Hi, we have a customer for a driverless, battery-powered street sweeper: a firm that rents machines to markets, festivals and car parks. They want 200 a year. Their units get hard use. They're driven into walls, left out in the rain, and handed to people with ten minutes of instruction. A person must also be able to stand on it and drive it, so allow for 1,000 N.

It should sweep a strip at least 1.3 m wide at 1 m/s, right up to walls, and take cans and bottles as well as grit. It has to climb 12° ramps with a full load and run 6 hours on a charge, with the dust held down all that time. It carries 40 kg of litter, and nobody should have to lift more than 25 kg to empty it. Parked, it may be 2.1 m long. It may never be wider than 1.8 m, and it must stay under 1.7 m high so that the driver can see over it. Empty, keep it below 600 kg for their trailers. The electrics are 48 V, to suit their chargers, and the machine is IP54. It works among the public, so it must stop before it touches anyone ahead of it, even someone lying down, and even going down a wet ramp.

We're a sheet-metal and welding shop with a few lathes. We have no press for large panels, so don't plan on any. The yard has ordinary hand tools, and they must be able to change whatever wears out with those.

---

**What the ramp and the six hours ask for**

I start with the weights. My goal is 480 kg empty, though my tally of the groups comes to about 510 kg. With 40 kg of litter and 38 kg of water, I size for 580 to 590 kg, and 690 kg with a driver. On 12° the slope pulls with 580 × 9.81 × sin 12° = 1,180 N. On 300 mm tyres that is 89 N m a wheel, and about 95 with rolling drag.

Energy decides the way of sweeping. A 48 V, 240 Ah battery holds 11.5 kWh, which is 1.9 kW over six hours. In lead that would weigh over 300 kg, so I take lithium iron phosphate at 105 kg. A suction sweeper with a mouth of 0.59 by 0.06 m and air at 25 m/s moves 0.9 m³/s. At an assumed 2.5 kPa that takes 2.2 kW before fan losses, more than the whole budget. A roller brush with an 800 W motor does the lifting instead, and a 130 W fan only draws off dust.

**From the wall to the bins**

The roller is 280 mm in diameter and 590 mm long. It turns at 670 rpm, so its tips run at 9.8 m/s. Without losses that throws litter 4.9 m high, so it goes over the roller's top and into the bins, through windows that end 506 mm above the ground. A motor on the roller's end would reach 500 mm from the centre line, outside the flank at 431. I put it inboard near the arms' pivot, with a toothed belt of 20 to 90 teeth.

Side brushes of 440 mm bring the litter in. With one pair, their inner edges stand 45 mm outside the roller's ends and leave a line of dirt there. A second pair behind them overlaps the first and closes that gap. Each brush leans 4° nose down, so that mainly the bristles moving inward touch.

Each arm hangs on a self-locking 500 N actuator. At a lever of 85 mm it gives 42 N m, against about 13 N m from a 6 kg arm. The actuator's pin runs in a 20 mm slot, so a brush rides up about 50 mm over a bump without loading the screw.

Renters will hit walls, so the outer arms swing back 30° on 25 mm posts. The spring has a rate of 3.2 N/mm and is stretched by 68 mm. It pulls with 220 N on a 95 mm lever, or 21 N m, and the brush's edge gives way at about 43 N. A switch stops the machine when an arm folds.

The front flap trails toward the roller and turns thrown grit upward. A servo lifts it from 10 to 60 mm for cans and bottles.

One litter bin would weigh over 40 kg when full. Two HDPE tubs carry 20 kg each and weigh 2.4 kg themselves. They slide out onto the lowered platform. They stand in a welded bay with a gasketed door, so the tubs need no seal.

**Three wheels, because the brushes need the corners**

Two steered front wheels at the rear track of 680 mm would foul the outer brushes: their centres would be 309 mm apart, and a turning wheel and a brush need 350. A single 250 mm wheel on the centre line fits. It steers ±80°, so the machine can turn about a point on its rear axle, 194 mm from the middle.

Behind, I buy a differential transaxle of 2 kW, rated at 125 N m a wheel and 240 at peak. One of 1.6 kW and 105 N m would fall short of the 113 that a long ramp takes with a driver. By my estimate the larger motor costs 1 kg, and its controller must give 55 A, not 45. The motor has to fit the case as drawn, 140 mm across and 145 long. The front wheel carries about 2.9 kN. Turning it at standstill, with a grip of 0.8 and a scrub radius of 25 mm, takes 58 N m. A 400 W servo with 20:1 and 4:1 reductions gives 90. Its gear teeth push the pinion aside with 90 / 0.08 / cos 20° = 1,200 N, and 2,660 at peak, so I specify a gearbox output for 3,200 N. The kingpin is C45 in two 30207 tapered bearings.

**A frame from the saw and the laser**

At 200 a year, sawn S235 tube with laser-cut and bent sheet suits this shop. The pieces are welded and then powder-coated. Taking 5.7 kN spread over the 1.1 m wheelbase, each 40 × 60 × 3 rail sees 390 N m and 46 MPa, or 140 MPa when a kerb trebles it, against a yield of 235. The welds' fatigue has yet to be worked out. A 30 × 30 × 2 tube would stand at 215 MPa before any shock, so I keep that size for the upper frame, the platform's ribs and the tank's bar. Behind the roller two lower cross members hang from the rails, which puts the bins' floor 246.5 mm above the ground.

The large covers need compound shapes without a press. I have the hood and side panels vacuum-formed in 5 mm ABS, which asks for draft and round corners, and routed afterwards. The flat and simply bent body panels that unscrew are 2 mm aluminium. Shafts, pins and hubs are turned. The tank and the tubs are rotomoulded, and gaskets and flaps are die-cut.

The driver stands on a folding S355 platform of 4 mm. Midway along its outer edge, 310 mm behind the hinge, 1,000 N pulls each hinge up with about 4 kN, because the bumper that props the platform is close to the hinge. That puts about 52 MPa of shear in a 10 mm pin.

**Among people**

One safety scanner looks out at 460 mm and another at 145 mm, low enough for someone lying down. Their fields reach 0.8 m ahead of the brushes. Spring-applied brakes sit on the axle's motor and in the front wheel. Down a wet 12° slope I count on 960 N from the front and about 950 N from the lightened rear tyres. Less the slope's 1,180 N, that leaves 1.25 m/s². From 1 m/s it stops in 0.40 m, plus 0.15 m for a delay of 0.15 s, if the drive holds the speed until the brakes bite.

Nothing guards the tail, so the machine reverses only while a driver holds the drive lever. Stop buttons and the bin door's switch drop both main contactors.

**Wires, water and the order of building**

The electronics sit in a welded aluminium box above the battery. Two filter fans blow 70 m³/h through it, so 160 W warm the air by about 7 K. Cables leave through rubber plates in its sides and hang in loops at every moving arm. The front brake's cable has a level loop of 295 mm for the steering. A pulsed pump spreads 35 litres over the six hours.

The frame is welded and coated first. Then come axle and steering, roller and brushes, filter, fan and tank, battery, and electronics. The fitted-out hood is lowered on, and the side panels go on last, so they are the first to come off for service. The side brushes unbolt from above with three M6. The roller brush slides out sideways once a skirt, one arm and a hatch are off. All of that is hand-tool work, but it isn't quick.

**Where it stands against the brief**

- Length parked: met, 1,860 of 2,100 mm.
- Width: met, with 1,800 mm allowed. It is 1,560 mm as drawn, and about 1,610 with the brushes fully raised, which is the widest case.
- Height: met, 1,457 of 1,700 mm, over the lidar.
- Empty mass: met on paper at 480 to 510 of 600 kg; to be weighed.
- Swept width: the bristle tips span about 1.5 m, but with light pressure only their front edge touches. To be tested at the drive's 1 m/s.
- Walls: to be tested. The outer brushes are the widest part and reach the wall first, but their tips on the ground end about 26 mm inside their rim, so the bristles must flex to clean the corner. The lean also keeps the outermost tips about 10 mm up at first touch, so the brushes must be pressed down that far or lean less.
- Cans and bottles: to be tested. A 66 mm can still has to bend the lifted flap.
- 12° at full load: met by the sums with the brushes raised, at 95 of 125 N m a wheel without a driver. With a driver it takes 106 N m a wheel before rolling drag and about 113 with it. The drag is a guess, but the rating leaves room for 19 N m of it, not just 7. Without a driver the rear tyres need a grip of at most 1,270 / 2,790 = 0.46, against 0.8 in the dry; a wet ramp is to be tested. Sweeping uphill adds the brushes' drag and is to be tested.
- Six hours and dust: to be tested. At full rating the roller, four side brushes and fan draw 20 + 10 + 3 = 33 A, or 1,580 W, which leaves about 340 W of the 1.9 kW for driving and electronics. If the mean draw proves higher than 1.9 kW, the battery must grow.
- Litter: 40 kg fits as wet grit. Each tub holds 18 litres below its window, so light litter fills it sooner. With the weight limit called for below, the sweeping stops short of 40 kg if one tub takes more than 22 of them, so the split is to be tested.
- Lifting: missed until each tub is weighed. At the rated load a tub comes to 22.4 kg if the litter splits evenly. Filled to its window with dense wet grit, a tub would weigh about 35 kg. Nothing on the machine weighs it, so the user must empty it sooner. That is too much to ask of him: each tub needs a load cell under it that stops the sweeping at 22 kg of litter, or 24.4 kg with the tub, and room for it has to be found in the bay. Only 9.5 mm are free above a tub in the doorway, and while it is weighed it may touch nothing but its cell. That leaves 0.6 kg to the limit, and a 12° ramp alone makes the cell read 0.5 kg low, so its error on the move must be checked. The model that follows doesn't have these cells.
- Driver's 1,000 N: not shown yet, and to be load-tested. The hinge pins' 52 MPa is shear alone, with the driver in the middle. In a corner he puts up to nearly twice the load on one of them, so the test belongs there. The pins' bending must be worked out first, and they must be thicker if they don't bear it.
- 48 V: met by the battery. The customer must still be asked whether his chargers suit lithium iron phosphate and have the pilot contact that the socket needs. IP54: to be tested.
- Ten minutes of instruction: to be tried with new drivers.
- Stopping: about 0.55 m against a 0.8 m field; to be tested. At the foot of a 12° ramp the low scanner sees only 0.7 m past the front wheel, or about 0.25 m past the brushes, so the machine slows to 0.3 m/s there and needs 0.08 m to stop. Its 0.3 m field must shrink, or the ground trips it.
- Hand tools: met for brushes, flaps, belt, filter and rear wheels. Most pressed-in bearings and bushes would need a puller or a press, so the yard gets the parts around them as bolt-on spares with bearings and bushes already in: front wheel with axle, steering head with kingpin, steering mount, roller shaft with bearing housings, and the side brushes' arms and swings. It means a dearer stock of spares. The battery weighs 105 kg and needs a hoist, so the yard must be asked for one. Besides the shaker's rubber bushes, which come out by hand, three bushes sit in the welded frame, but they are thin plastic. The two at the roller's pivot are 0.08 mm larger than their bores, which presses them in with 2,800 × 0.08 / 28 × 1.5 / 14 = 0.86 MPa on 1,700 mm². At a friction of 0.3 that holds with about 440 N, and the flap's bush with about 110. A hammer and a drift drive them out, and a bolt with a nut and two washers draws the new ones in.

Some weak spots remain. The bumper strip is only 22 mm deep, and the folding arms are a last resort, not the means of stopping. A driver hitting a wall at 1 m/s brings 345 J, or 16 kN over 22 mm; whether the front bumper bears that must be worked out before release. The five actuator bridges on the output board could overheat if all drew 2.5 A without a break, though in use they run for seconds. A jammed actuator could keep drawing, so I choose bridges with a thermal cut-out built in. The handles' screws and the steering column's nuts go on from inside. The brush motor guards are no steps. Someone will tread on them all the same, so their tops fall outward at 55°. A raised arm takes 12° off that, and the 43° left are still more than the 39° from which a sole with a grip of 0.8 slides. At 45° it would hold on a raised arm. The slope makes the guards 390 mm high, and a flat top would need only 300. When a raised arm folds, the guard's upper corner, which stands 14 mm outside its open end, still clears the side frame by about 17 mm and the side panel by about 14. Strength and currents rest mostly on hand sums until the first machine is loaded.

design.py (build123d, millimetres) builds the pieces and their assembly, and ends with product, the parts list, where each made piece names the folder of its shop programs. Its other words: bodies: what moves as one, the first standing still; joins: how the copies of a body hold; joints: a tree, each at 0 in the pose drawn; stops: copies that meet at the end of a range; loops: pins that close a linkage; couples: gears, screws, belts and cables; followers: pushed along until they touch; rolls: how it runs on the floor; springs: their two ends; cables: drawn only; order: each copy with the way it comes from, and how far; show: about six seconds of the product at work; along: threaded on before the wire is fixed; carries: the load of its use; yearly: how many are made in a year; spec: the ratings, loads, sizes and flows of such a product; drives: what moves each axis; tools: tool points with their payload; tolerances: datums, sizes and fits that matter, by piece. Part 1 of 6:

FILE: design.py
"""Driverless street sweeper with four side brushes, a roller, two bins and a stand-on platform. The nose points to -x; the left side is -y."""

import functools
import math

from build123d import *


LEFT, RIGHT = -1, 1
SIDES = (LEFT, RIGHT)
CLEAR = {3: 3.4, 4: 4.5, 5: 5.5, 6: 6.6, 8: 9, 10: 11, 12: 13.5}  # clearance holes
CORE = {5: 4.2, 6: 5, 8: 6.8, 10: 8.5}  # tap drills
CLINCH, RIVET_NUT = {4: 5.4, 5: 6.4}, {5: 7, 6: 9}  # holes for the nuts in thin sheet and tube

# Shell
FLANK = 431  # outer face of the side frames, on which the side panels lie
HOOD_WALL, PANEL_WALL, TURRET_WALL, ARCH_WALL, SKIN = 5, 5, 4, 3, 2
NOSE_FOOT, BROW, PEAK, TAIL_END = (-822, 400), (-776, 1061), (390, 1266), (1000, 1102)  # centre line of the hood
BROW_R, PEAK_R, SHOULDER_R, TAIL_R = 250, 300, 70, 30
CROWN = [(70, 0), (312, -15), (336, -31), (480, -62)]  # half the hood's section: flat, facet, rain step, ledge
HOOD_HALF, HOOD_HALF_Z, HOOD_DRAFT = 437, 1150, 1.2  # the flanks flare, for draft
HOOD_LIP, HOOD_TAIL, TAIL_LEAN = 503, (895, 785), 6
PANEL_LOW, PANEL_HIGH, PANEL_R = (-400, 527), (-400, 745), 215  # front corners of the side panel
PANEL_REAR, PANEL_REAR_R, PANEL_BULGE = (412, 706), 394, 28
PANEL_RIM, PANEL_BEVEL, PANEL_RISE, SEAM, PANEL_HOLE = 32, 36, 24, 14, 11
PANEL_SCREWS = [(-603, 780), (-289, 964), (180, 1047), (690, 959), (672, 435), (228, 330), (-287, 330), (-580, 459)]
BADGE_AT, BADGE_SIZE, BADGE_TILT, BADGE_RISE = (42, 686), (390, 218), 3, 9
SPEAKER_AT, SPEAKER_RINGS, SPEAKER_HOLES = (535, 734), (36, 50, 64, 78), 24
FLANK_VENT_AT, FLANK_VENT_HOLES, FLANK_VENT_D, FLANK_VENT_PITCH = (365, 1126), (9, 4), 5, 10  # first hole, and how many along and up
SKIRT_FRONT, SKIRT_LOW, SKIRT_TOP, SKIRT_SEAM = -410, 85, 298, 530
SKIRT_SCREWS = [(-370, 281), (9, 281), (400, 281), (400, 243), (-394, 108), (382, 108)]
SONAR_X, SONAR_Z, SONAR_SIZE = (-313, 335), 248, (54, 28)
ARCH_R, ARCH_RIM, ARCH_RISE, ARCH_LOW, CAP_D, ARCH_CAP_T = 168, 24, 22, 88, 156, 5
ARCH_SCREW_R, ARCH_SCREW_ANGLES = 160, (0, 90, 180)
TAIL_X, QUARTER_TOP, QUARTER_LOW, QUARTER_R, TAIL_GAP = 900, 762, 92, 24, 354
QUARTER_STUDS = [(815, 125), (770, 300), (780, 470), (852, 720)]
COVER_GASKET_T, COVER_GAP, TAIL_FRAME_T = 2.5, 2, 2  # behind the rear cover
TAIL_FRAME_X = TAIL_X - SKIN - COVER_GAP - TAIL_FRAME_T
CHIN_X, CHIN_FLAT, CHIN_SWEEP, CHIN_HALF, CHIN_R = -833, 275, 24, 392, 180
CHIN_LOW, CHIN_TOP, CHIN_TIP, CHIN_SCREW_Z, CHIN_SCREW_Y, CHIN_WING_SCREW = 197, 383, 398, 356, 93, 62
BUMPER_X, BUMPER_Z, BUMPER_LENGTH, BUMPER_Y, BUMPER_SLOT = -852, 178, 980, 220, (20, 272)
NECK_X, NECK_R, NECK_END = -745, 150, -586
TURRET_BASE, TURRET_TOP, TURRET_FOOT, TURRET_HEAD, LIDAR_X = 1195, 1385, (361, 329, 200), (354, 247, 156), 360
TURRET_BROW, TURRET_SLOPE = 296, 14  # where its top begins to fall toward the nose
EYE = [(112, 526), (288, 526), (300, 694), (88, 556)]  # corners of a headlamp, across and up
EYE_RADII = (24, 44, 30, 24)
BEACON_X, HANDLE_X, HANDLE_Y, HANDLE_SPAN, HANDLE_RISE, HANDLE_D, HANDLE_BEND = -430, 700, 265, 180, 60, 18, 30
COLUMN_X, HAND_WHEEL_D, HAND_WHEEL_RISE, SCREEN_X, STOP_X, STOP_Y = 612, 200, 75, 770, 790, 160
CONTROL_X, CONTROL_Y = 715, 200  # reset button on the left, drive lever on the right

# Welded frame; tubes are width, height and wall
BEAM, SQUARE, POST, FRONT_BAR, REAR_BAR = (40, 60, 3), (40, 40, 3), (30, 30, 2), (30, 30, 3), (25, 50, 2)
SIDE_FRAME_T, RAIL_Y, RAIL_Z, RAIL_X = 3, 408, 370, (-540, 860)
CROSS_X, LOW_X, LOW_Z, AXLE_BEAM_Y = (-400, 10), (430, 840), 215, 265
NOSE_BEAM_X, NOSE_BEAM_LENGTH, NOSE_RAIL_Y, NOSE_DECK_T = -650, 690, 140, 8
POST_X, POST_Y, TOP_Z, TOP_CROSS_X, SHELF_Z = (-425, 115, 825), 413, 985, (-425, 360, 560, 770), 705
UPPER_DECK_X, UPPER_DECK_Z, UPPER_DECK_T = (100, TAIL_FRAME_X), 565, 3
REAR_BUMPER_X, REAR_BUMPER_Z, REAR_BUMPER_LENGTH = 915.5, 175, 850
RAIL_TOP, RAIL_LOW, LOW_TOP, LOW_BOTTOM = RAIL_Z + BEAM[1] / 2, RAIL_Z - BEAM[1] / 2, LOW_Z + BEAM[1] / 2, LOW_Z - BEAM[1] / 2
NOSE_DECK_TOP, UPPER_DECK_TOP, FRAME_TOP = RAIL_TOP + NOSE_DECK_T, UPPER_DECK_Z + UPPER_DECK_T, TOP_Z + POST[1] / 2
INNER_HALF, UPPER_HALF = RAIL_Y - BEAM[0] / 2, POST_Y - POST[0] / 2

# Wheels and steering
AXLE_X, AXLE_Z, TRACK, TYRE_WIDTH = 606, 150, 680, 80
STUD_CIRCLE, SADDLE_T, SADDLE_PITCH = 100, 12, 96
STEER_X, FRONT_R, FRONT_WIDTH, STEER_RANGE = -495, 125, 70, 80
MODULE, GEAR_TEETH, PINION_TEETH, BACKLASH = 2, 80, 20, 0.16
FORK_GAP, LEG_T, CROWN_Z, CROWN_T, STEER_STOP_R, STEER_STOP_ANGLE = 96, 8, 272, 10, 85, 99
WEB_HALF, FRONT_BRAKE_D, BRAKE_HUB, FRONT_BRAKE_R = 6, 160, (104, 18), 62  # the front brake lies in the dish of its wheel
LOW_BEARING_Z, HIGH_BEARING_TOP, GEAR_Z, GEAR_WIDTH, MOUNT_Z, MOUNT_T = 318, 414, 428, 20, 472, 8
GEARBOX_FLANGE_T, GEARBOX_NOSE, GEARBOX_SHAFT = 10, (60, 19), (16, 28)  # the nose holds the gearbox's tapered roller bearings close above the pinion

# Side brushes; a unit has x outward from its swing post
BRUSH_D, BRUSH_LIFTED, BRUSH_RIM, BRUSH_TOP, BRUSH_DISC = 440, 20, 48, 128, 170
BRUSH_TILT = 4  # nose down, so that only the bristles that move inward touch
OUTER_X, OUTER_POST_Y, INNER_X, INNER_POST_Y, REACH = -712, 290, -240, -20, 270
LIFT_PIN, CASE_PIN, ACTUATOR_LENGTH, SEAT_Z, SEAT_T = (45, 210), (35, 295), 165, 162, 4
CHEEK_GAP, CHEEK_T, ARM_GAP, ARM_T, SLEEVE_Z, LEVER_T = 40, 5, 29, 4, (190, 318), 5
SWING, SWING_STOP_R, SPRING_ARM, SPRING_LENGTH = 30, 60, 95, 260
OUTER_LIFT, INNER_LIFT, BRUSH_DOWN = (-8, 12), (-8, 2), -1.4  # new bristles touch at BRUSH_DOWN, the rest is for wear; the inner brushes lie under the skirts
BRUSH_FLOAT, FLOAT_RISE = 20, 10  # length and slope of the slot for the actuator's pin: a brush can ride up by 50
FOLD_SWITCH, STAY_T = (-98, 12), 8  # the lever's tail leaves its switch after 6 degrees of swing
GUARD_X, GUARD_EAVE, GUARD_FALL, GUARD_T = (222, 318), 273, 55, 1.5  # the fall is 12 less when the arm is raised, and a sole slides from 39 on

# Roller, bin, air and water
ROLLER_PIVOT, ROLLER_AT, ROLLER_MOTOR_AT, ROLLER_D, ROLLER_LENGTH = (-20, 262), (211, 160), (-132, 262), 280, 590
ROLLER_RANGE, ROLLER_DOWN = (-15, 11), -5  # new bristles touch at ROLLER_DOWN, and can wear by 36
CHAMBER_HALF, CHAMBER_T, ROLLER_ARM_Y, ROLLER_ARM_T, BELT_Y, BELT_WIDTH = 312, 4, 320, 8, 354, 20
BELT_PITCH, SMALL_TEETH, LARGE_TEETH = 5, 20, 90
ROLLER_ROD_PIN, ROLLER_LIFT_Y, ROLLER_ACTUATOR_LENGTH, ROLLER_FLOAT = (115, 260), -347, 195, 35  # the slot lets the roller ride up by 60
CHAMBER_FRONT, REAR_WALL_X, WALL_LOW, FLAP_Z, SIDE_FLAP_Z, FLAP_LOW, FLAP_T, STRIP_PITCH = -4, 376, 110, 122, 66, 10, 3, 200
FLAP_PIVOT, FLAP_TRAIL, FLAP_LIFT, FLAP_LENGTH = (-11, 103), 35, 40, 102  # the front flap trails toward the roller, 10 off the ground; lifted, it leaves 60
BLADE_T, BLADE_OFFSET, BLADE_EAR, BLADE_SPAN, BLADE_SCREW, BLADE_HALF, FLAP_SHAFT = 4, 17, 13, (-22, 28), -6, CHAMBER_HALF - 2, (12, 9)  # the flap's blade, from its pivot; the motor's shaft and its flats
SIDE_LOW, SHAFT_SLOT, HATCH_X, HATCH_HALF, HATCH_TOP = 55, (158, 246, 232), 201, 150, 292
HATCH_SCREWS = {(67, 105): 180, (335, 150): 0, (290, 278): 90}  # and the way that each one's tab points
BULKHEAD_X, THROAT = (392, 395), (102, 414, 506)  # half width, bottom and top of the way into each bin
BIN_SIZE, BIN_WALL, BIN_GRIP_Z, HAND_HOLE = (440, 280, 290), 5, 195, (120, 32)  # each holds 18 litres below its sill, and weighs 22.4 kg with 20 kg of litter, but about 35 when full of wet grit
BAY_HALF, BAY_T, GUIDE_T, DOOR_FRAME_X, DOORWAY_TOP = 288, 1.5, 6, (835, 838), 546
BIN_Y = (BAY_HALF + GUIDE_T / 2) / 2
DOOR_X, DOOR_HALF, DOOR_Z, LATCH_AT, DOOR_SWITCH = (845, 850), 300, (247, 560), (-326, 400), (-324, 338)
FILTER_X, FILTER_SIZE, FILTER_TOP, FAN_X, SHAKER_AT = 628, (280, 480), 761, 600, (628, -200)
TANK_X, TANK_SIZE, TANK_WALL, TIE_Y, PUMP_AT, OVERFLOW_AT = 270, (240, 560, 332), 5, 304, (270, 354), (312, -336)
SENDER_AT, PLUG_AT, DRAIN_AT, SENDER_HOLE, PLUG_HOLE = (-55, -70), (-55, 190), (-70, 200), 32, 64  # from the tank's middle
STRAINER_AT, DRAIN_COCK_AT = (385, PUMP_AT[1]), (380, 120)
HINGE_AT, PLATFORM_HALF, PLATFORM_X, PLATFORM_TOP, TREAD_T, MAGNET_AT, PLATFORM_SWITCH_Z = (890, 217), 335, 872, 527, 4, (-317, 509), 478

# Electrics
BATTERY_X, BATTERY_SIZE, BEARER_Y, BEARER_T = -155, (480, 600, 270), 325, 8
TRAY_X, TRAY_HALF, TRAY_T, TRAY_TOP, TRAY_WINDOW = (-400, 90), 300, 3, 875, (-380, 70, 790, 858)
BOARD_AT, BOARD_SIZE, BOARD_HOLES = (-10, -115), (160, 100), (75, 45)
SCANNER_X, REAR_PANEL_Z = -786, 680
LOW_SCANNER_X, SCAN_Z, SCANNER_EYE = -798, 145, 52  # the low scanner hangs head down and looks out under the bumper; its beam leaves so far from its foot
VENT_SIZE, VENT_PITCH, VENT_BORE, VENT_EAR, VENT_DEPTHS, TRAY_VENTS = 124, 105, 112, 5, (40, 20), [(side * 185, 793) for side in SIDES]  # filter fans of 120, and their outlet filters
AERIAL_X, AERIAL_Z = 272, 1283


def sin(angle):
    return math.sin(math.radians(angle))


def cos(angle):
    return math.cos(math.radians(angle))


def tan(angle):
    return math.tan(math.radians(angle))


def slope(a, b):
    """The angle of the line from a to b."""
    return math.degrees(math.atan2(b[1] - a[1], b[0] - a[0]))


def polar(radius, angle, centre=(0, 0)):
    return centre[0] + radius * cos(angle), centre[1] + radius * sin(angle)


def ring(radius, count, start=0, centre=(0, 0)):
    return [polar(radius, start + 360 * k / count, centre) for k in range(count)]


def corners(x, y, centre=(0, 0)):
    return [(centre[0] + i * x, centre[1] + j * y) for i in SIDES for j in SIDES]


def at(x=0, y=0, z=0, up=(0, 0, 1), along=None):
    """A place whose z points up, and whose x points along."""
    return Location(Plane((x, y, z), x_dir=along or ((0, 1, 0) if abs(up[0]) > 0.9 else (1, 0, 0)), z_dir=up))


def flank(side, y):
    """A place on one side of the machine, with z outward and y up."""
    return at(0, side * y, 0, (0, side, 0), (-side, 0, 0))


def lengthwise(y, thick):
    """The place of a plate that is drawn in side view, with its middle at y."""
    return Location(Plane.XZ.offset(-y - thick / 2))


def crosswise(x, thick):
    """The place of a plate that is drawn in end view, with its middle at x."""
    return Location(Plane.YZ.offset(x - thick / 2))


FLIP = Rot(180, 0, 0)
BASE, HANGING = (Align.CENTER, Align.CENTER, Align.MIN), (Align.CENTER, Align.CENTER, Align.MAX)


# Features, for use inside BuildPart and BuildSketch
def block(x0, x1, y0, y1, z0, z1, mode=Mode.ADD):
    with Locations(((x0 + x1) / 2, (y0 + y1) / 2, (z0 + z1) / 2)):
        Box(abs(x1 - x0), abs(y1 - y0), abs(z1 - z0), mode=mode)


def rod(d, start, end, mode=Mode.ADD):
    way = Vector(end) - Vector(start)
    with Locations(Plane(start, z_dir=way)):
        Cylinder(d / 2, way.length, align=BASE, mode=mode)


def boss(d, z0, z1, *points, mode=Mode.ADD):
    with Locations(*[(x, y, min(z0, z1)) for x, y in points or [(0, 0)]]):
        Cylinder(d / 2, abs(z1 - z0), align=BASE, mode=mode)


def drill(d, z0, z1, *points):
    boss(d, z0, z1, *points, mode=Mode.SUBTRACT)


def blind_thread(d, depth, place):
    """A tapped hole below a place, drilled 0.5 d deeper than its thread."""
    with Locations(place):
        Cylinder(d / 2, depth, align=HANGING, mode=Mode.SUBTRACT)
        Cylinder(CORE[d] / 2, depth + d / 2, align=HANGING, mode=Mode.SUBTRACT)


def holes(d, *points):
    with Locations(*points):
        Circle(d / 2, mode=Mode.SUBTRACT)


def window(x0, x1, y0, y1, radius, mode=Mode.SUBTRACT):
    with Locations(((x0 + x1) / 2, (y0 + y1) / 2)):
        RectangleRounded(abs(x1 - x0), abs(y1 - y0), radius, mode=mode)


def rounded(points, radius):
    """A polygon with round corners: one radius, or one for each corner."""
    with BuildSketch() as sketch:
        Polygon(*points, align=None)
        for point, r in zip(points, radius if isinstance(radius, tuple) else [radius] * len(points)):
            if r:
                fillet(sketch.vertices().sort_by_distance((*point, 0))[0], r)
    face = sketch.sketch.face()
    return face if face.normal_at().Z > 0 else -face


def band(points, thick, radius):
    """The section of a bent sheet whose middle runs through the points; radius is the inner one."""
    ways = [(Vector(b) - Vector(a)).normalized() for a, b in zip(points, points[1:])]
    edges = []
    for side in SIDES:
        edge = []
        for point, before, after in zip(points, ways[:1] + ways, ways + ways[-1:]):
            mean, turn = before + after, before.cross(after).Z
            corner = Vector(point) + Vector(-mean.Y, mean.X) * (side * thick / 2 / (1 + before.dot(after)))
            edge.append(((corner.X, corner.Y), 0 if abs(turn) < 1e-6 else radius + thick * (turn * side < 0)))
        edges += edge[::side]
    return rounded([point for point, _ in edges], tuple(r for _, r in edges))


def lathe(profile):
    """A solid of revolution about z, from corners given as (diameter, z)."""
    with BuildPart() as part:
        with BuildSketch(Plane.XZ):
            Polygon(*[(d / 2, z) for d, z in profile], align=None)
        revolve(axis=Axis.Z)
    return part.part


def bush_profile(bore, outside, length, lead=0.5):
    """A ring from z = 0, with a lead-in at each edge."""
    return [(bore, lead), (bore + 2 * lead, 0), (outside - 2 * lead, 0), (outside, lead), (outside, length - lead), (outside - 2 * lead, length), (bore + 2 * lead, length), (bore, length - lead)]


def flat_plate(outline, thick, *drilled):
    """A plate on z = 0; drilled is pairs of a diameter and its places."""
    with BuildPart() as part:
        with BuildSketch():
            add(outline)
            for d, points in drilled:
                holes(d, *points)
        extrude(amount=thick)
    return part.part


def oblong(x0, x1, y0, y1, radius):
    return rounded([(x0, y0), (x1, y0), (x1, y1), (x0, y1)], radius)


def raised(face, z0, z1, run, top_radius):
    """A plateau on a face, whose sides lean in by run, with a round upper edge."""
    with BuildPart() as part:
        extrude(Pos(0, 0, z0) * face, z1 - z0, dir=(0, 0, 1), taper=math.degrees(math.atan2(run, z1 - z0)))
        fillet(part.edges().group_by(Axis.Z)[-1], top_radius)
    return part.part


# ---------------------------------------------------------------- Shell
NOSE_LEAN, ROOF_SLOPE, TAIL_SLOPE, FACET = 90 - slope(NOSE_FOOT, BROW), slope(BROW, PEAK), slope(PEAK, TAIL_END), -slope(*CROWN[:2])


def nose_x(z):
    return NOSE_FOOT[0] + (z - NOSE_FOOT[1]) * tan(NOSE_LEAN)


def across(centre, y):
    """From a place on the hood's centre line to the facet at y."""
    side = math.copysign(1, y)
    return centre * Pos(0, y, -(abs(y) - CROWN[0][0]) * tan(FACET)) * Rot(-side * FACET, 0, 0) if y else centre


def on_nose(z, y=0):
    """A place on the outside of the nose, with z outward and x up."""
    return across(Pos(nose_x(z), 0, z) * Rot(0, NOSE_LEAN - 90, 0), y)


def on_roof(x, y=0):
    """A place on the outside of the roof, before or behind its peak, with z outward."""
    angle = ROOF_SLOPE if x < PEAK[0] else TAIL_SLOPE
    return across(Pos(x, 0, PEAK[1] + (x - PEAK[0]) * tan(angle)) * Rot(0, -angle, 0), y)


def hood_flank(side):
    return Plane((0, side * HOOD_HALF, HOOD_HALF_Z), x_dir=(-side, 0, 0), z_dir=(0, side, tan(HOOD_DRAFT)))


HOOD_BACK = Plane((HOOD_TAIL[0], 0, HOOD_TAIL[1]), x_dir=(0, 1, 0), z_dir=(1, 0, tan(TAIL_LEAN)))
EYE_Z, EYE_Y = 600, 200
EYE_PLACES = [on_nose(EYE_Z, side * EYE_Y) for side in SIDES]
HIGH_BEZEL, LOW_BEZEL, RECORDER = (900, 138, 130), (585, 138, 116), (760, 44, 66)  # height of the middle, width, height
HANDLE_PLACES = [on_roof(HANDLE_X, side * HANDLE_Y) for side in SIDES]
HANDLE_FEET = [place * Pos(end * HANDLE_SPAN / 2, 0) for place in HANDLE_PLACES for end in SIDES]
STOP_PLACES = [on_roof(STOP_X, side * STOP_Y) for side in SIDES]
CONTROL_PLACES = [on_roof(CONTROL_X, side * CONTROL_Y) for side in SIDES]
FLANK_VENTS = [Location(hood_flank(side)) * Pos(-side * (FLANK_VENT_AT[0] + i * FLANK_VENT_PITCH), FLANK_VENT_AT[1] + j * FLANK_VENT_PITCH - HOOD_HALF_Z)
               for side in SIDES for i in range(FLANK_VENT_HOLES[0]) for j in range(FLANK_VENT_HOLES[1])]
NOSE_SCREW_Z, NOSE_SCREW_Y = 518, 290
NOSE_SCREWS = [on_nose(NOSE_SCREW_Z, side * NOSE_SCREW_Y) for side in SIDES]
EXHAUST_Y, EXHAUST_D, EXHAUST_PITCH = 100, 10, 14  # finer than a finger
EXHAUST = [Location(HOOD_BACK) * Pos(EXHAUST_Y + i * EXHAUST_PITCH, j * EXHAUST_PITCH) for i in range(-4, 5) for j in range(3, 7)]
VENT_SCREWS, INTAKE_AT = corners(VENT_PITCH / 2, VENT_PITCH / 2), Location(HOOD_BACK) * Pos(-200, 160)  # cooling air comes in high at the back, clear of the dust
INTAKE = [INTAKE_AT * Pos(i * EXHAUST_PITCH, j * EXHAUST_PITCH) for i in range(-3, 4) for j in range(-3, 4) if 2 * math.hypot(i, j) * EXHAUST_PITCH + EXHAUST_D < VENT_BORE]
INTAKE_SCREWS = [INTAKE_AT * Pos(*p) for p in VENT_SCREWS]
STRIP_LEADS = [at(-714, side * 448, 548, (0, side, 0)) for side in SIDES]
HOOD_HOLES = [*[(p, 6) for p in STRIP_LEADS], (on_roof(BEACON_X), 22.5), (on_roof(COLUMN_X), 25), (on_roof(SCREEN_X), 22.5), *[(p, 22.5) for p in STOP_PLACES + CONTROL_PLACES],
              *[(p, 25) for p in HANDLE_FEET], *[(p, CLEAR[5]) for p in NOSE_SCREWS + INTAKE_SCREWS], *[(p, EXHAUST_D) for p in EXHAUST + INTAKE], *[(p, FLANK_VENT_D) for p in FLANK_VENTS]]


@functools.cache
def panel_outline(grow):
    """The side panel in side view, made larger or smaller all round."""
    core, rise = PANEL_REAR_R - PANEL_R, slope(PANEL_HIGH, PANEL_REAR)
    rise += math.degrees(math.asin(core / math.dist(PANEL_HIGH, PANEL_REAR)))
    top, bottom = polar(core, 90 + rise, PANEL_REAR), polar(core, -90, PANEL_REAR)
    with BuildSketch() as sketch:
        with BuildLine():
            Line(PANEL_LOW, bottom)
            ThreePointArc(bottom, polar(core, 0, PANEL_REAR), top)
            Line(top, PANEL_HIGH)
            ThreePointArc(PANEL_HIGH, (PANEL_LOW[0] - PANEL_BULGE, (PANEL_LOW[1] + PANEL_HIGH[1]) / 2), PANEL_LOW)
        make_face()
        offset(amount=PANEL_R + grow)
    return sketch.sketch.face()


@functools.cache
def hood_body(inset):
    """The hood as one solid, smaller all round by inset."""
    half, depth, low = CROWN[-1][0], 170, HOOD_LIP - 25
    with BuildPart() as part:
        with BuildLine(Plane.XZ) as spine:
            FilletPolyline(NOSE_FOOT, BROW, PEAK, TAIL_END, radius=(BROW_R, PEAK_R))
        with BuildSketch(Plane(spine.line @ 0, x_dir=(0, 1, 0), z_dir=spine.line % 0)):
            add(rounded([(half, -depth), *CROWN[::-1], *[(-y, d) for y, d in CROWN], (-half, -depth)], (0, 0, 40, 50, 600, 600, 50, 40, 0, 0)))
            if inset:
                offset(amount=-inset, kind=Kind.INTERSECTION)
        sweep(path=spine.line)
        with BuildSketch(Plane.XZ):
            Polygon((-672, 400), (960, 400), (960, 960), (390, 1115), (-635, 930), align=None)
        extrude(amount=half - 10, both=True)
        split(bisect_by=Plane.XY.offset(low), keep=Keep.TOP)
        for side in SIDES:
            cut = hood_flank(side).offset(-inset)
            split(bisect_by=cut, keep=Keep.BOTTOM)
            rim = part.faces().filter_by(cut)[0].edges()
            fillet([e for e in rim if e.center().Z > low + 5 and e.center().X < TAIL_X], SHOULDER_R - inset)
        split(bisect_by=HOOD_BACK.offset(-inset), keep=Keep.BOTTOM)
        fillet(part.faces().filter_by(HOOD_BACK)[0].edges().sort_by(Axis.Z)[1:], TAIL_R - inset)
    return part.part


@functools.cache
def hood_opening():
    """What is trimmed from the hood's flanks, in side view."""
    with BuildSketch() as sketch:
        with BuildLine():
            Polyline((790, 830), (-630, 700), (-650, 700))
            ThreePointArc((-650, 700), (-676, 575), (-735, HOOD_LIP))
            Polyline((-735, HOOD_LIP), (-735, 440), (980, 440), (980, HOOD_TAIL[1] - 2), (865, HOOD_TAIL[1] - 2))
            ThreePointArc((865, HOOD_TAIL[1] - 2), (824, 796), (790, 830))
        make_face()
        add(panel_outline(SEAM))
    return sketch.sketch.face()


def eye_outline(side, grow):
    """A headlamp on its facet of the nose."""
    with BuildSketch() as sketch:
        add(rounded([(z - EYE_Z, side * (y - EYE_Y)) for y, z in EYE], EYE_RADII))
        if grow:
            offset(amount=grow)
    return sketch.sketch.face()


def trim_plane(side):
    """A flank is trimmed while the hood lies on the other one."""
    return Pos(0, side * HOOD_HALF, HOOD_TAIL[1]) * Rot(90 - side * HOOD_DRAFT, 0, 0) * Pos(0, -HOOD_TAIL[1])


NOTCH_AT, NOTCH_D = (820.5, 791), 25  # a drip notch at the lowest corner of each flank


def drip_notch(side):
    return trim_plane(side) * Pos(*NOTCH_AT) * Rot(90 + side * 90, 0, 0) * Pos(0, 0, 8)


def window_plane(size):
    return Plane((nose_x(size[0]), 0, size[0]), x_dir=(0, 1, 0), z_dir=HOOD_BACK.z_dir)


def nose_window(size, grow=0):
    """A window on the nose's centre line; it is routed square to the hood's back."""
    with BuildSketch(window_plane(size)) as sketch:
        RectangleRounded(size[1] + 2 * grow, size[2] + 2 * grow, 10 + grow)
    return sketch.sketch.face()


def turret_section(z, grow):
    share = (z - TURRET_BASE) / (TURRET_TOP - TURRET_BASE)
    x, length, width = (a + (b - a) * share for a, b in zip(TURRET_FOOT, TURRET_HEAD))
    with BuildSketch(Plane.XY.offset(z)) as sketch:
        with Locations((x, 0)):
            RectangleRounded(length + 2 * grow, width + 2 * grow, 22 + grow)
    return sketch.sketch.face()


ROOF_HOLE = (1222, 4)  # the turret's section at this height, and the play round it; the bead of white sealant there is left out
BACK_EDGE = (404, HOOD_TAIL[1] + 1)  # half the length of the back's lower edge, and its height


def make_hood():
    with BuildPart() as part:
        add(hood_body(0))
        add(hood_body(HOOD_WALL), mode=Mode.SUBTRACT)
        split(bisect_by=Plane.XY.offset(HOOD_LIP), keep=Keep.TOP)
        with BuildSketch(mode=Mode.PRIVATE) as opening:
            add(hood_opening())
            with Locations(NOTCH_AT):
                Circle(NOTCH_D / 2)
        for side in SIDES:
            extrude(trim_plane(side) * opening.sketch.face(), 40, both=True, mode=Mode.SUBTRACT)
        block(TAIL_X - 40, TAIL_X + 50, -BACK_EDGE[0], BACK_EDGE[0], HOOD_LIP - 1, BACK_EDGE[1], Mode.SUBTRACT)
        split(bisect_by=Plane.YZ.offset(HOOD_TAIL[0] - 1), keep=Keep.BOTTOM)
        extrude(turret_section(*ROOF_HOLE), 80, both=True, mode=Mode.SUBTRACT)
        for side, place in zip(SIDES, EYE_PLACES):
            extrude(place * eye_outline(side, 0), 15, dir=HOOD_BACK.z_dir, both=True, mode=Mode.SUBTRACT)
        for size in (HIGH_BEZEL, LOW_BEZEL, RECORDER):
            extrude(nose_window(size), 60, both=True, mode=Mode.SUBTRACT)
        for size in sorted({d for _, d in HOOD_HOLES}):
            with Locations(*[place for place, d in HOOD_HOLES if d == size]):
                Cylinder(size / 2, 24, mode=Mode.SUBTRACT)
    return part.part


def badge_outline(grow):
    with BuildSketch() as sketch:
        with Locations(BADGE_AT):
            SlotOverall(BADGE_SIZE[0] + 2 * grow, BADGE_SIZE[1] + 2 * grow, rotation=BADGE_TILT)
    return sketch.sketch.face()


@functools.cache
def panel_body(inset):
    """The left side panel as a solid on a slab: rim, bevel, face and raised badge ring."""
    rim, top = PANEL_WALL - inset, PANEL_WALL + PANEL_RISE - inset
    shift = inset * tan(slope((0, 0), (PANEL_BEVEL, PANEL_RISE)) / 2)
    with BuildPart() as part:
        extrude(Pos(0, 0, rim) * panel_outline(40), 20, dir=(0, 0, -1))
        add(raised(panel_outline(-PANEL_RIM - shift), rim, top, PANEL_BEVEL, 20 - inset))
        extrude(Pos(0, 0, top) * badge_outline(-shift), BADGE_RISE, dir=(0, 0, 1), taper=slope((0, 0), (PANEL_RISE, PANEL_BEVEL)))
        extrude(Pos(0, 0, top + BADGE_RISE) * badge_outline(shift - 27), BADGE_RISE, dir=(0, 0, -1), taper=slope((0, 0), (PANEL_RISE, PANEL_BEVEL)), mode=Mode.SUBTRACT)
        fillet(part.edges().group_by(Axis.Z)[-1], 10 - inset)
    return part.part


SPEAKER_GRILLE = [p for k, r in enumerate(SPEAKER_RINGS) for p in ring(r, SPEAKER_HOLES, k * 180 / SPEAKER_HOLES, SPEAKER_AT)]


@functools.cache
def make_left_panel():
    with BuildPart() as part:
        add(panel_body(0))
        add(panel_body(PANEL_WALL), mode=Mode.SUBTRACT)
        extrude(panel_outline(0), 60, both=True, mode=Mode.INTERSECT)
        drill(PANEL_HOLE, -1, 20, *PANEL_SCREWS)  # wide, so that the plastic can grow
        drill(4, 10, 40, *SPEAKER_GRILLE)
    return part.part


def mirrored(piece, plane):
    with BuildPart() as part:
        mirror(piece, about=plane)
    return part.part


def make_right_panel():
    return mirrored(make_left_panel(), Plane.YZ)


@functools.cache
def turret_body(inset):
    with BuildPart() as part:
        loft([turret_section(TURRET_BASE - 15, -inset), turret_section(TURRET_TOP - inset, -inset)], ruled=True)
        brow = Plane((TURRET_BROW, 0, TURRET_TOP), z_dir=(-sin(TURRET_SLOPE), 0, cos(TURRET_SLOPE))).offset(-inset)
        split(bisect_by=brow, keep=Keep.BOTTOM)
        fillet(part.edges().group_by(Axis.Z)[-1].sort_by(Axis.X)[0], 60 - inset)
        tops = [face for face in part.faces() if face.normal_at().Z > 0.9]
        fillet([edge for face in tops for edge in face.edges() if sum(edge in other.edges() for other in tops) == 1], 14 - inset)
    return part.part


LIDAR_SCREWS, LIDAR_LEAD = corners(27, 27, (LIDAR_X, 0)), (-45, 1345)


def make_turret():
    with BuildPart() as part:
        add(turret_body(0))
        add(turret_body(TURRET_WALL), mode=Mode.SUBTRACT)
        split(bisect_by=Plane.XY.offset(TURRET_BASE), keep=Keep.TOP)
        drill(CLEAR[5], TURRET_TOP - 10, TURRET_TOP, *LIDAR_SCREWS)
        rod(12, (LIDAR_X + 100, *LIDAR_LEAD), (LIDAR_X + 160, *LIDAR_LEAD), Mode.SUBTRACT)
    return part.part


@functools.cache
def arch_body(inset):
    with BuildPart() as part:
        boss(2 * ARCH_R + 60, -15, ARCH_WALL - inset)
        foot = Face(Wire.make_circle(ARCH_R - ARCH_RIM - inset * tan(22.5)))
        add(raised(foot, ARCH_WALL - inset, ARCH_WALL + ARCH_RISE - inset, ARCH_RISE, 15 - inset))
    return part.part


def cut_disc(d):
    """A disc about the rear axle, cut off level with the skirt."""
    with BuildSketch() as sketch:
        Circle(d / 2)
        with Locations((0, ARCH_LOW - AXLE_Z)):
            Rectangle(d, d, align=(Align.CENTER, Align.MAX), mode=Mode.SUBTRACT)
    return sketch.sketch.face()


ARCH_SCREWS = [polar(ARCH_SCREW_R, angle) for angle in ARCH_SCREW_ANGLES]


def make_arch_cover():
    with BuildPart() as part:
        add(arch_body(0))
        add(arch_body(ARCH_WALL), mode=Mode.SUBTRACT)
        extrude(cut_disc(2 * ARCH_R), 40, both=True, mode=Mode.INTERSECT)
        drill(CLEAR[5], -1, 10, *ARCH_SCREWS)
    return part.part


def make_arch_cap():
    with BuildPart() as part:
        extrude(cut_disc(CAP_D), ARCH_CAP_T)
    return part.part


def make_skirt():
    with BuildPart() as part:
        with BuildSketch():
            window(SKIRT_FRONT, SKIRT_SEAM - 1, SKIRT_LOW, SKIRT_TOP, 3, Mode.ADD)
            window(PANEL_REAR[0], SKIRT_SEAM - 1, SKIRT_TOP - 20, SKIRT_TOP + 40, 3, Mode.ADD)
            add(panel_outline(SEAM), mode=Mode.SUBTRACT)
            holes(2 * ARCH_R + 4, (AXLE_X, AXLE_Z))
            holes(CLEAR[5], *SKIRT_SCREWS)
            with Locations(*[(x, SONAR_Z) for x in SONAR_X]):
                SlotOverall(SONAR_SIZE[0] - 4, SONAR_SIZE[1] - 4, mode=Mode.SUBTRACT)
        extrude(amount=SKIN)
    return part.part


@functools.cache
def make_left_quarter():
    """The rear corner panel."""
    y, x = -FLANK - SKIN / 2, TAIL_X - SKIN / 2
    with BuildPart() as part:
        extrude(Pos(0, 0, QUARTER_LOW) * band([(SKIRT_SEAM + 1, y), (x, y), (x, -TAIL_GAP)], SKIN, QUARTER_R), QUARTER_TOP - QUARTER_LOW)
        with BuildSketch(Plane.XZ):
            add(panel_outline(SEAM))
            with Locations((AXLE_X, AXLE_Z)):
                Circle(ARCH_R + 2)
            Polygon((SKIRT_SEAM, 0), (AXLE_X, 0), (AXLE_X, AXLE_Z), (SKIRT_SEAM, AXLE_Z), align=None)
            Polygon((800, 700), (846, QUARTER_TOP + 5), (800, QUARTER_TOP + 5), align=None)
        extrude(amount=FLANK + 10, mode=Mode.SUBTRACT)
        for stud_x, z in QUARTER_STUDS:
            rod(5, (stud_x, y - 5, z), (stud_x, y + 5, z), Mode.SUBTRACT)
    return part.part


def make_right_quarter():
    with BuildPart() as part:
        mirror(make_left_quarter(), about=Plane.XZ)
        rod(22.5, (TAIL_X - 5, *DRAIN_COCK_AT), (TAIL_X + 5, *DRAIN_COCK_AT), Mode.SUBTRACT)  # for the drain cock
    return part.part


def on_chin(y, z, depth=0):
    """A place on the chin panel, with z outward; past the flat middle, y runs on along the wing."""
    side, past = math.copysign(1, y), abs(y) - CHIN_FLAT
    place = Pos(CHIN_X, y, z) if past < 0 else Pos(CHIN_X, side * CHIN_FLAT, z) * Rot(0, 0, -side * CHIN_SWEEP) * Pos(0, side * past, 0)
    return place * Rot(0, -90, 0) * Pos(0, 0, -depth)


CHIN_FIXINGS = [side * y for side in SIDES for y in (CHIN_SCREW_Y, CHIN_FLAT + CHIN_WING_SCREW)]


def chin_plan(depth):
    """The chin's corners from above, so far behind its face."""
    x, y = CHIN_X + depth, CHIN_FLAT - depth * tan(CHIN_SWEEP / 2)
    return [(x + (CHIN_HALF - y) * tan(CHIN_SWEEP), -CHIN_HALF), (x, -y), (x, y), (x + (CHIN_HALF - y) * tan(CHIN_SWEEP), CHIN_HALF)]


def make_chin():
    with BuildPart() as part:
        extrude(Pos(0, 0, CHIN_LOW) * band(chin_plan(SKIN / 2), SKIN, CHIN_R), CHIN_TIP - CHIN_LOW)
        with BuildSketch(Plane.YZ.offset(CHIN_X - 5)):
            for side in SIDES:
                with Locations((side * BUMPER_Y, CHIN_LOW)):
                    SlotOverall(2 * (BUMPER_SLOT[1] - CHIN_LOW), BUMPER_SLOT[0], rotation=90)
        extrude(amount=15, mode=Mode.SUBTRACT)
        with BuildSketch(Plane.YZ.offset(CHIN_X - 5)):
            Polygon((-320, CHIN_TOP), (320, CHIN_TOP), (320, CHIN_TIP), (-320, CHIN_TIP), align=None)
        extrude(amount=80, mode=Mode.SUBTRACT)
        for side in SIDES:
            wing = on_chin(side * (CHIN_FLAT + 42), CHIN_TOP)
            extrude(wing * rounded([(0, 0), (CHIN_TIP - CHIN_TOP + 1, side * 80), (CHIN_TIP - CHIN_TOP + 1, 0)], 0), 10, both=True, mode=Mode.SUBTRACT)
        for y in CHIN_FIXINGS:
            with Locations(on_chin(y, CHIN_SCREW_Z)):
                Cylinder(CLEAR[5] / 2, 10, mode=Mode.SUBTRACT)
    return part.part


@functools.cache
def make_left_light_strip():
    """A flexible strip, drawn as it lies along the hood's edge."""
    with BuildPart() as part:
        with BuildSketch(Plane.XZ.offset(FLANK - 30)):
            with BuildLine() as edge:
                Spline((-732, 530), (-692, 580), (-672, 650), (-657, 750), (-613, 858))
            trace(edge.line, 17)
        extrude(amount=70)
        add(hood_body(-5), mode=Mode.INTERSECT)
        add(hood_body(0), mode=Mode.SUBTRACT)
    return part.part


def make_right_light_strip():
    return mirrored(make_left_light_strip(), Plane.XZ)


LENS_T, LAMP_DEPTH, LAMP_WALL, LAMP_AT, EYE_PLAY, DRAFT = 3, 34, 3, (-22, -25), 1.4, 2


def make_lens():
    with BuildPart() as part:
        extrude(eye_outline(LEFT, -EYE_PLAY), LENS_T)
    return part.part


def lamp_tub(side, inset):
    """A headlamp's housing as a solid, smaller all round by inset; z = 0 is the hood's face."""
    with BuildPart() as part:
        extrude(Pos(0, 0, -LENS_T) * eye_outline(side, -EYE_PLAY - inset), -LAMP_DEPTH + inset, taper=DRAFT)
        fillet(part.edges().group_by(Axis.Z)[0], 4.5 - inset)
    return part.part


def lamp_housing(side):
    """The flange is bonded inside the hood, and the rim carries the lens."""
    with BuildPart() as part:
        add(lamp_tub(side, 0))
        extrude(Pos(0, 0, -LENS_T) * eye_outline(side, -EYE_PLAY), LENS_T - HOOD_WALL)
        extrude(Pos(0, 0, -HOOD_WALL) * eye_outline(side, 4), -LAMP_WALL)
        add(lamp_tub(side, LAMP_WALL), mode=Mode.SUBTRACT)
        drill(16.5, -60, 0, (LAMP_AT[0], -side * LAMP_AT[1]))
    return part.part


def make_left_lamp_housing():
    return lamp_housing(LEFT)


def make_right_lamp_housing():
    return lamp_housing(RIGHT)


CAMERA_SIZE, BEZEL_WALL, SCOOP_HALF = (26, 80, 24), 2.5, 58  # deep, wide, high
HIGH_CAMERA, LOW_CAMERA = (-758, 922), (-788, 558)  # middle of the camera's face
HIGH_SCOOP, LOW_SCOOP = (50, 25, -108), (30, 120, -22)  # its mouth from the camera: forward, upper and lower edge


def in_window(size, shape):
    """A shape of the hood as seen from a window, whose z points into the nose."""
    return Location(window_plane(size)).inverse() * shape


@functools.cache
def nose_skin(size, inset):
    """The solid hood round a window."""
    with BuildPart() as part:
        Box(size[1] + 100, size[2] + 100, 200)
        add(in_window(size, hood_body(inset)), mode=Mode.INTERSECT)
    return part.part


def bezel_plug(size, inset):
    with BuildPart() as part:
        extrude(Pos(0, 0, 52) * in_window(size, nose_window(size, -0.1 - inset)), -70, taper=DRAFT / 2)
    return part.part


def bezel_scoop(size, camera, scoop, grow):
    """The hollow through which a camera looks, made larger all round."""
    (x, z), (reach, top, bottom) = camera, scoop
    with BuildPart() as part:
        with BuildSketch(Plane.XZ):
            add(rounded([(x - BEZEL_WALL, z + 15), (x - reach, z + top), (x - reach, z + bottom), (x - BEZEL_WALL, z - 15)], 0))
            if grow:
                offset(amount=grow, kind=Kind.INTERSECTION)
        extrude(amount=SCOOP_HALF + 10, both=True)
        with BuildSketch():
            add(rounded([(x - depth, side * (SCOOP_HALF + grow + (depth - 25) * tan(2 * DRAFT))) for depth, side in ((-5, LEFT), (-5, RIGHT), (60, RIGHT), (60, LEFT))], 0))
        extrude(amount=TURRET_BASE, mode=Mode.INTERSECT)
    return in_window(size, part.part)


def bezel(size, camera, scoop):
    """It lies flush in a window of the nose; its flange is bonded inside the hood, and the camera on its back."""
    _, wide, high = CAMERA_SIZE
    with BuildPart() as part:
        extrude(in_window(size, nose_window(size, 6)), 50, both=True)
        add(nose_skin(size, HOOD_WALL), mode=Mode.INTERSECT)
        add(bezel_plug(size, 0) & nose_skin(size, 0))
        add(nose_skin(size, HOOD_WALL + BEZEL_WALL), mode=Mode.SUBTRACT)
        add(bezel_plug(size, BEZEL_WALL) & nose_skin(size, BEZEL_WALL), mode=Mode.SUBTRACT)
        add(bezel_scoop(size, camera, scoop, BEZEL_WALL) & nose_skin(size, 0))
        add(bezel_scoop(size, camera, scoop, 0), mode=Mode.SUBTRACT)
        with BuildSketch(Plane(in_window(size, Pos(camera[0], 0, camera[1])).position)):
            RectangleRounded(wide - 8, high - 6, 4)
        extrude(amount=10, both=True, mode=Mode.SUBTRACT)
    return part.part


def make_high_bezel():
    return bezel(HIGH_BEZEL, HIGH_CAMERA, HIGH_SCOOP)


def make_low_bezel():
    return bezel(LOW_BEZEL, LOW_CAMERA, LOW_SCOOP)


REAR_SONAR_Y, REAR_FITTING_Y = 260, (-130, 0, 130)  # water inlet, charge socket, isolator
REAR_COVER_HALF, REAR_COVER_SCREWS = TAIL_GAP - 3, [(y, z) for z in (595, 742) for y in range(-330, 331, 165)]
TAIL_WINDOW = (-305, 305, REAR_PANEL_Z - 35, REAR_PANEL_Z + 35)


def make_rear_cover():
    """Screwed all round to the tail frame, from outside."""
    with BuildPart() as part:
        with BuildSketch():
            window(-REAR_COVER_HALF, REAR_COVER_HALF, UPPER_DECK_Z, QUARTER_TOP, 3, Mode.ADD)
            with Locations(*[(side * REAR_SONAR_Y, REAR_PANEL_Z) for side in SIDES]):
                SlotOverall(SONAR_SIZE[0] - 4, SONAR_SIZE[1] - 4, mode=Mode.SUBTRACT)
            holes(22.5, *[(y, REAR_PANEL_Z) for y in REAR_FITTING_Y])
            holes(CLEAR[5], *REAR_COVER_SCREWS)
        extrude(amount=SKIN)
    return part.part


def tail_ring(half, top, thick, screw_hole):
    """A plate behind the rear cover, with a window for its fittings."""
    with BuildPart() as part:
        with BuildSketch():
            window(-half, half, UPPER_DECK_Z, top, 3, Mode.ADD)
            window(*TAIL_WINDOW, 10)
            holes(screw_hole, *REAR_COVER_SCREWS)
        extrude(amount=thick)
    return part.part


def make_cover_gasket():
    return tail_ring(REAR_COVER_HALF, QUARTER_TOP, COVER_GASKET_T, CLEAR[6])


def make_grab_handle():
    with BuildPart() as part:
        with BuildLine(Plane.XZ) as path:
            FilletPolyline((-HANDLE_SPAN / 2, 0), (-HANDLE_SPAN / 2, HANDLE_RISE), (HANDLE_SPAN / 2, HANDLE_RISE), (HANDLE_SPAN / 2, 0), radius=HANDLE_BEND)
        with BuildSketch():
            with Locations((-HANDLE_SPAN / 2, 0)):
                Circle(HANDLE_D / 2)
        sweep(path=path.line)
        for end in SIDES:
            blind_thread(8, 20, at(end * HANDLE_SPAN / 2, 0, 0, (0, 0, -1)))
    return part.part


HANDLE_FOOT_T = 3
HANDLE_FOOT = [(CLEAR[8], -HOOD_WALL), (HANDLE_D - 1, -HOOD_WALL), (HANDLE_D, 0.5 - HOOD_WALL), (HANDLE_D, 0), (36, 0), (36, HANDLE_FOOT_T - 1), (34, HANDLE_FOOT_T), (CLEAR[8], HANDLE_FOOT_T)]


def make_handle_foot():
    """Reaches through the hood, so that the handle is screwed to the console steel on steel"""
    return lathe(HANDLE_FOOT)


# ---------------------------------------------------------------- Welded frame
CROSS_LENGTH, UPPER_LENGTH = 2 * INNER_HALF, 2 * UPPER_HALF
RAIL_LENGTH, BEAM_LENGTH = RAIL_X[1] - RAIL_X[0], LOW_X[1] - LOW_X[0] - BEAM[0]
NOSE_RAIL_LENGTH, DROP_LENGTH = CROSS_X[0] - NOSE_BEAM_X - BEAM[0], RAIL_LOW - LOW_BOTTOM
POST_LENGTH, TOP_RAIL_LENGTH = TOP_Z - POST[1] / 2 - RAIL_TOP, POST_X[2] - POST_X[0] + POST[0]
MAST_PLATE_T = 5
MAST_LENGTH = TURRET_TOP - TURRET_WALL - MAST_PLATE_T - FRAME_TOP
VENT, TRAY_SCREW_Y, NOZZLE_Y = 4, 270, 450


def along_x(x, y, z):
    return at(x, y, z, (1, 0, 0), (0, 1, 0))


def along_y(x, length, z):
    return at(x, -length / 2, z, (0, 1, 0), (-1, 0, 0))


def box_tube(size, length, *drilled):
    """A tube along z, with a vent underneath; drilled is a diameter, a place along it, and the way out through the wall."""
    width, height, wall = size
    with BuildPart() as part:
        with BuildSketch():
            RectangleRounded(width, height, 2 * wall)
            RectangleRounded(width - 2 * wall, height - 2 * wall, wall, mode=Mode.SUBTRACT)
        extrude(amount=length)
        for d, z, (x, y) in [(VENT, 60, (0, -1)), *drilled]:
            rod(d, (0, 0, z), (x * width, y * height, z), Mode.SUBTRACT)
    return part.part


def make_rail():
    return box_tube(BEAM, RAIL_LENGTH)


def make_cross_member():
    return box_tube(BEAM, CROSS_LENGTH)


def make_short_beam():
    return box_tube(BEAM, BEAM_LENGTH)


def make_nose_rail():
    return box_tube(BEAM, NOSE_RAIL_LENGTH)


def make_nose_beam():
    return box_tube(BEAM, NOSE_BEAM_LENGTH)


def make_drop_tube():
    return box_tube(SQUARE, DROP_LENGTH)


def make_post():
    return box_tube(POST, POST_LENGTH)


def make_top_rail():
    return box_tube(POST, TOP_RAIL_LENGTH)


def make_cross_tube():
    return box_tube(POST, UPPER_LENGTH)


def make_shelf_tube():
    return box_tube(POST, UPPER_LENGTH, *[(RIVET_NUT[5], UPPER_HALF + side * TRAY_SCREW_Y, (0, 1)) for side in SIDES])


def make_mast():
    return box_tube(BEAM, MAST_LENGTH)


def make_front_bumper():
    return box_tube(FRONT_BAR, BUMPER_LENGTH, *[(RIVET_NUT[6], BUMPER_LENGTH / 2 + side * NOZZLE_Y, (0, -1)) for side in SIDES])


def make_rear_bumper():
    return box_tube(REAR_BAR, REAR_BUMPER_LENGTH)


FRAME_NUTS = [*PANEL_SCREWS, *SKIRT_SCREWS, *[(AXLE_X + x, AXLE_Z + z) for x, z in ARCH_SCREWS]]


def make_side_frame():
    """Carries the side panel, skirt, quarter and arch cover, and shows black in their seams."""
    low, waist, arch = 95, 268, AXLE_Z + 2
    with BuildPart() as part:
        with BuildSketch():
            add(panel_outline(30))
            add(rounded([(-700, 507), (-578, 507), (-578, 220), (-412, 220), (-412, low), (-380, low), (-380, waist), (368, waist), (368, low),
                         (862, low), (862, QUARTER_TOP + 2), (884, QUARTER_TOP + 2), (879, SILL_TOP + 1), (-600, SILL_TOP + 1), (-688, 620)], 4))
            add(panel_outline(-42), mode=Mode.SUBTRACT)
            with Locations((AXLE_X, 0)):
                SlotCenterToCenter(2 * AXLE_Z, 2 * arch, rotation=90, mode=Mode.SUBTRACT)
            holes(CLINCH[5], *FRAME_NUTS)
            holes(6.6, *QUARTER_STUDS)
            holes(40, ROLLER_PIVOT)
            window(HATCH_X - ROLLER_D / 2, HATCH_X + ROLLER_D / 2, low, ROLLER_D + 6, 10)  # the roller brush passes here
        extrude(amount=SIDE_FRAME_T)
    return part.part


OUTER_UNITS = [at(OUTER_X, side * OUTER_POST_Y, along=(0, side, 0)) for side in SIDES]
INNER_UNITS = [at(INNER_X, side * INNER_POST_Y, along=(0, side, 0)) for side in SIDES]

UNITS = OUTER_UNITS + INNER_UNITS
SEATS = [place * Pos(0, 0, BRUSH_RIM) * Rot(-side * BRUSH_TILT, 0, 0) * Pos(0, 0, -BRUSH_RIM) for place, side in zip(UNITS, SIDES * 2)]
SWING_STOPS = [(OUTER_X, side * (OUTER_POST_Y - SWING_STOP_R)) for side in SIDES]
SPRING_ANCHORS = [(OUTER_X + SPRING_LENGTH, side * (OUTER_POST_Y - SPRING_ARM)) for side in SIDES]
STEER_STOPS = [polar(STEER_STOP_R, 180 - side * STEER_STOP_ANGLE, (STEER_X, 0)) for side in SIDES]
STOP_POSTS = SWING_STOPS + STEER_STOPS
FOLD_SWITCHES = [(OUTER_X + FOLD_SWITCH[1], side * (OUTER_POST_Y + FOLD_SWITCH[0])) for side in SIDES]
HEAD_SCREWS, PILLARS = ring(58, 4, 45), corners(45, 92)  # about the kingpin
SCANNER_SCREWS = [(SCANNER_X, side * 20) for side in SIDES]
BRUSH_CABLE_HOLES, BUMPER_CABLE_HOLES = [(-600, side * 280) for side in SIDES], [(-700, side * 120) for side in SIDES]


def make_nose_deck():
    edge, notch = RAIL_Y + BEAM[0] / 2, POST_X[0] - POST[0] / 2 - 5
    half = [(-600, edge), (notch, edge), (notch, UPPER_HALF - 3), (CROSS_X[0], UPPER_HALF - 3)]
    outline = rounded([*[(x, -y) for x, y in half[::-1]], *chin_plan(SKIN), *half], (3, 3, 3, 3, 3, CHIN_R, CHIN_R, 3, 3, 3, 3, 3))
    return flat_plate(outline, NOSE_DECK_T, (95.4, [(STEER_X, 0)]), (8, [(STEER_X + x, y) for x, y in HEAD_SCREWS + PILLARS]), (CLEAR[10], STOP_POSTS + SPRING_ANCHORS),
                      (20.2, [(OUTER_X, side * OUTER_POST_Y) for side in SIDES]), (CLEAR[5], SCANNER_SCREWS), (44, BRUSH_CABLE_HOLES), (24, BUMPER_CABLE_HOLES))


NECK_SONAR_Y, NECK_SONAR_Z = 190, 455


def make_neck():
    x, y = NECK_X + SKIN / 2, FLANK - SIDE_FRAME_T - SKIN / 2
    with BuildPart() as part:
        extrude(Pos(0, 0, NOSE_DECK_TOP) * band([(NECK_END, -y), (x, -y), (x, y), (NECK_END, y)], SKIN, NECK_R), HOOD_LIP - NOSE_DECK_TOP)
        with BuildSketch(Plane.YZ.offset(x)):
            with Locations(*[(side * NECK_SONAR_Y, NECK_SONAR_Z) for side in SIDES]):
                SlotOverall(SONAR_SIZE[0] - 4, SONAR_SIZE[1] - 4)
            with Locations((0, NOSE_DECK_TOP + 18)):
                Circle(11)
        extrude(amount=5, both=True, mode=Mode.SUBTRACT)
    return part.part


SHELF_T, TAB_T = 3, 5


def make_nose_shelf():
    """The ceiling of the scanner's slot."""
    half = [(-808, 70), (-794, 298), (-762, 375), (-705, 427), (-600, 427), (-600, 390), (-728, 310)]
    return flat_plate(rounded([*[(x, -y) for x, y in half[::-1]], *half], 5), SHELF_T)


def make_hood_tab():
    return flat_plate(oblong(HOOD_LIP + SHELF_T + 1.6 - NOSE_SCREW_Z, 9, -8, 8, 1), TAB_T, (5, [(0, 0)]))


def make_chin_tab():
    return flat_plate(oblong(-14, RAIL_TOP - CHIN_SCREW_Z, -14, 14, 2), TAB_T, (5, [(0, 0)]))


BRACKET_T, BRACKET_BACK, SWITCH_HOLE = 10, -780, 12.4


def make_bumper_bracket():
    back, low, high, slot = BUMPER_X + FRONT_BAR[0] / 2, BUMPER_Z - FRONT_BAR[1] / 2, BUMPER_Z + FRONT_BAR[1] / 2, BUMPER_SLOT[1] - 4
    return flat_plate(rounded([(-828, RAIL_TOP), (-828, slot), (-841, slot), (-850, high), (back, high), (back, low), (BRACKET_BACK, low), (BRACKET_BACK, RAIL_TOP)], (0, 2, 4, 0, 0, 0, 20, 0)), BRACKET_T)


LOW_SCANNER_SCREWS = [(LOW_SCANNER_X, y) for _, y in SCANNER_SCREWS]


def make_scanner_bridge():
    """Lies between the bumper's brackets, behind the chin."""
    half = BUMPER_Y - BRACKET_T / 2
    return flat_plate(oblong(LOW_SCANNER_X - 26, BRACKET_BACK, -half, half, 2), TAB_T, (CLEAR[5], LOW_SCANNER_SCREWS))


def make_post_stay():
    """Props the bumper's bracket and the swing's stop post against the nose beam, and carries the fold switch."""
    (x, y), back = SWING_STOPS[1], NOSE_BEAM_X + 12
    outer, inner = y + 27, FOLD_SWITCHES[1][1] - 16
    outline = rounded([(BRACKET_BACK, BUMPER_Y - 12), (x - 10, inner), (back, inner), (back, outer), (x - 20, outer), (BRACKET_BACK, BUMPER_Y + 12)], 4)
    return flat_plate(outline, STAY_T, (30.2, [(x, y)]), (SWITCH_HOLE, FOLD_SWITCHES[1:]))


def make_saddle():
    return flat_plate(oblong(-65, 65, -20, 20, 3), SADDLE_T, (10, [(side * SADDLE_PITCH / 2, 0) for side in SIDES]))


BATTERY_SCREW_X = (-340, 60)


def make_battery_bearer():
    return flat_plate(oblong(CROSS_X[0] + 2, BATTERY_X + BATTERY_SIZE[0] / 2, -25, 25, 3), BEARER_T, (8, [(x, 0) for x in BATTERY_SCREW_X]))


def make_mast_plate():
    return flat_plate(oblong(LIDAR_X - 52, LIDAR_X + 52, -52, 52, 10), MAST_PLATE_T, (CLEAR[5], LIDAR_SCREWS))


def make_aerial_shelf():
    """The aerial's ground plane: above the roof, under the plastic turret."""
    mast = LIDAR_X - BEAM[0] / 2 - AERIAL_X
    half = [(-40, 45), (35, 45), (48, 15), (mast, 15)]
    return flat_plate(rounded([*[(x, -y) for x, y in half], *half[::-1]], (8, 8, 8, 0, 0, 8, 8, 8)), SHELF_T, (16.5, [(0, 0)]))


PUMP_SCREWS = [(PUMP_AT[0] + side * 45, PUMP_AT[1] + side * 30) for side in SIDES]
STRAINER_SCREWS = [(STRAINER_AT[0], STRAINER_AT[1] + side * 27) for side in SIDES]
DECK_CABLE_HOLES, FILTER_BOX = [(165, side * 365) for side in SIDES], (FILTER_SIZE[0] / 2 + 35, BAY_HALF - 1)
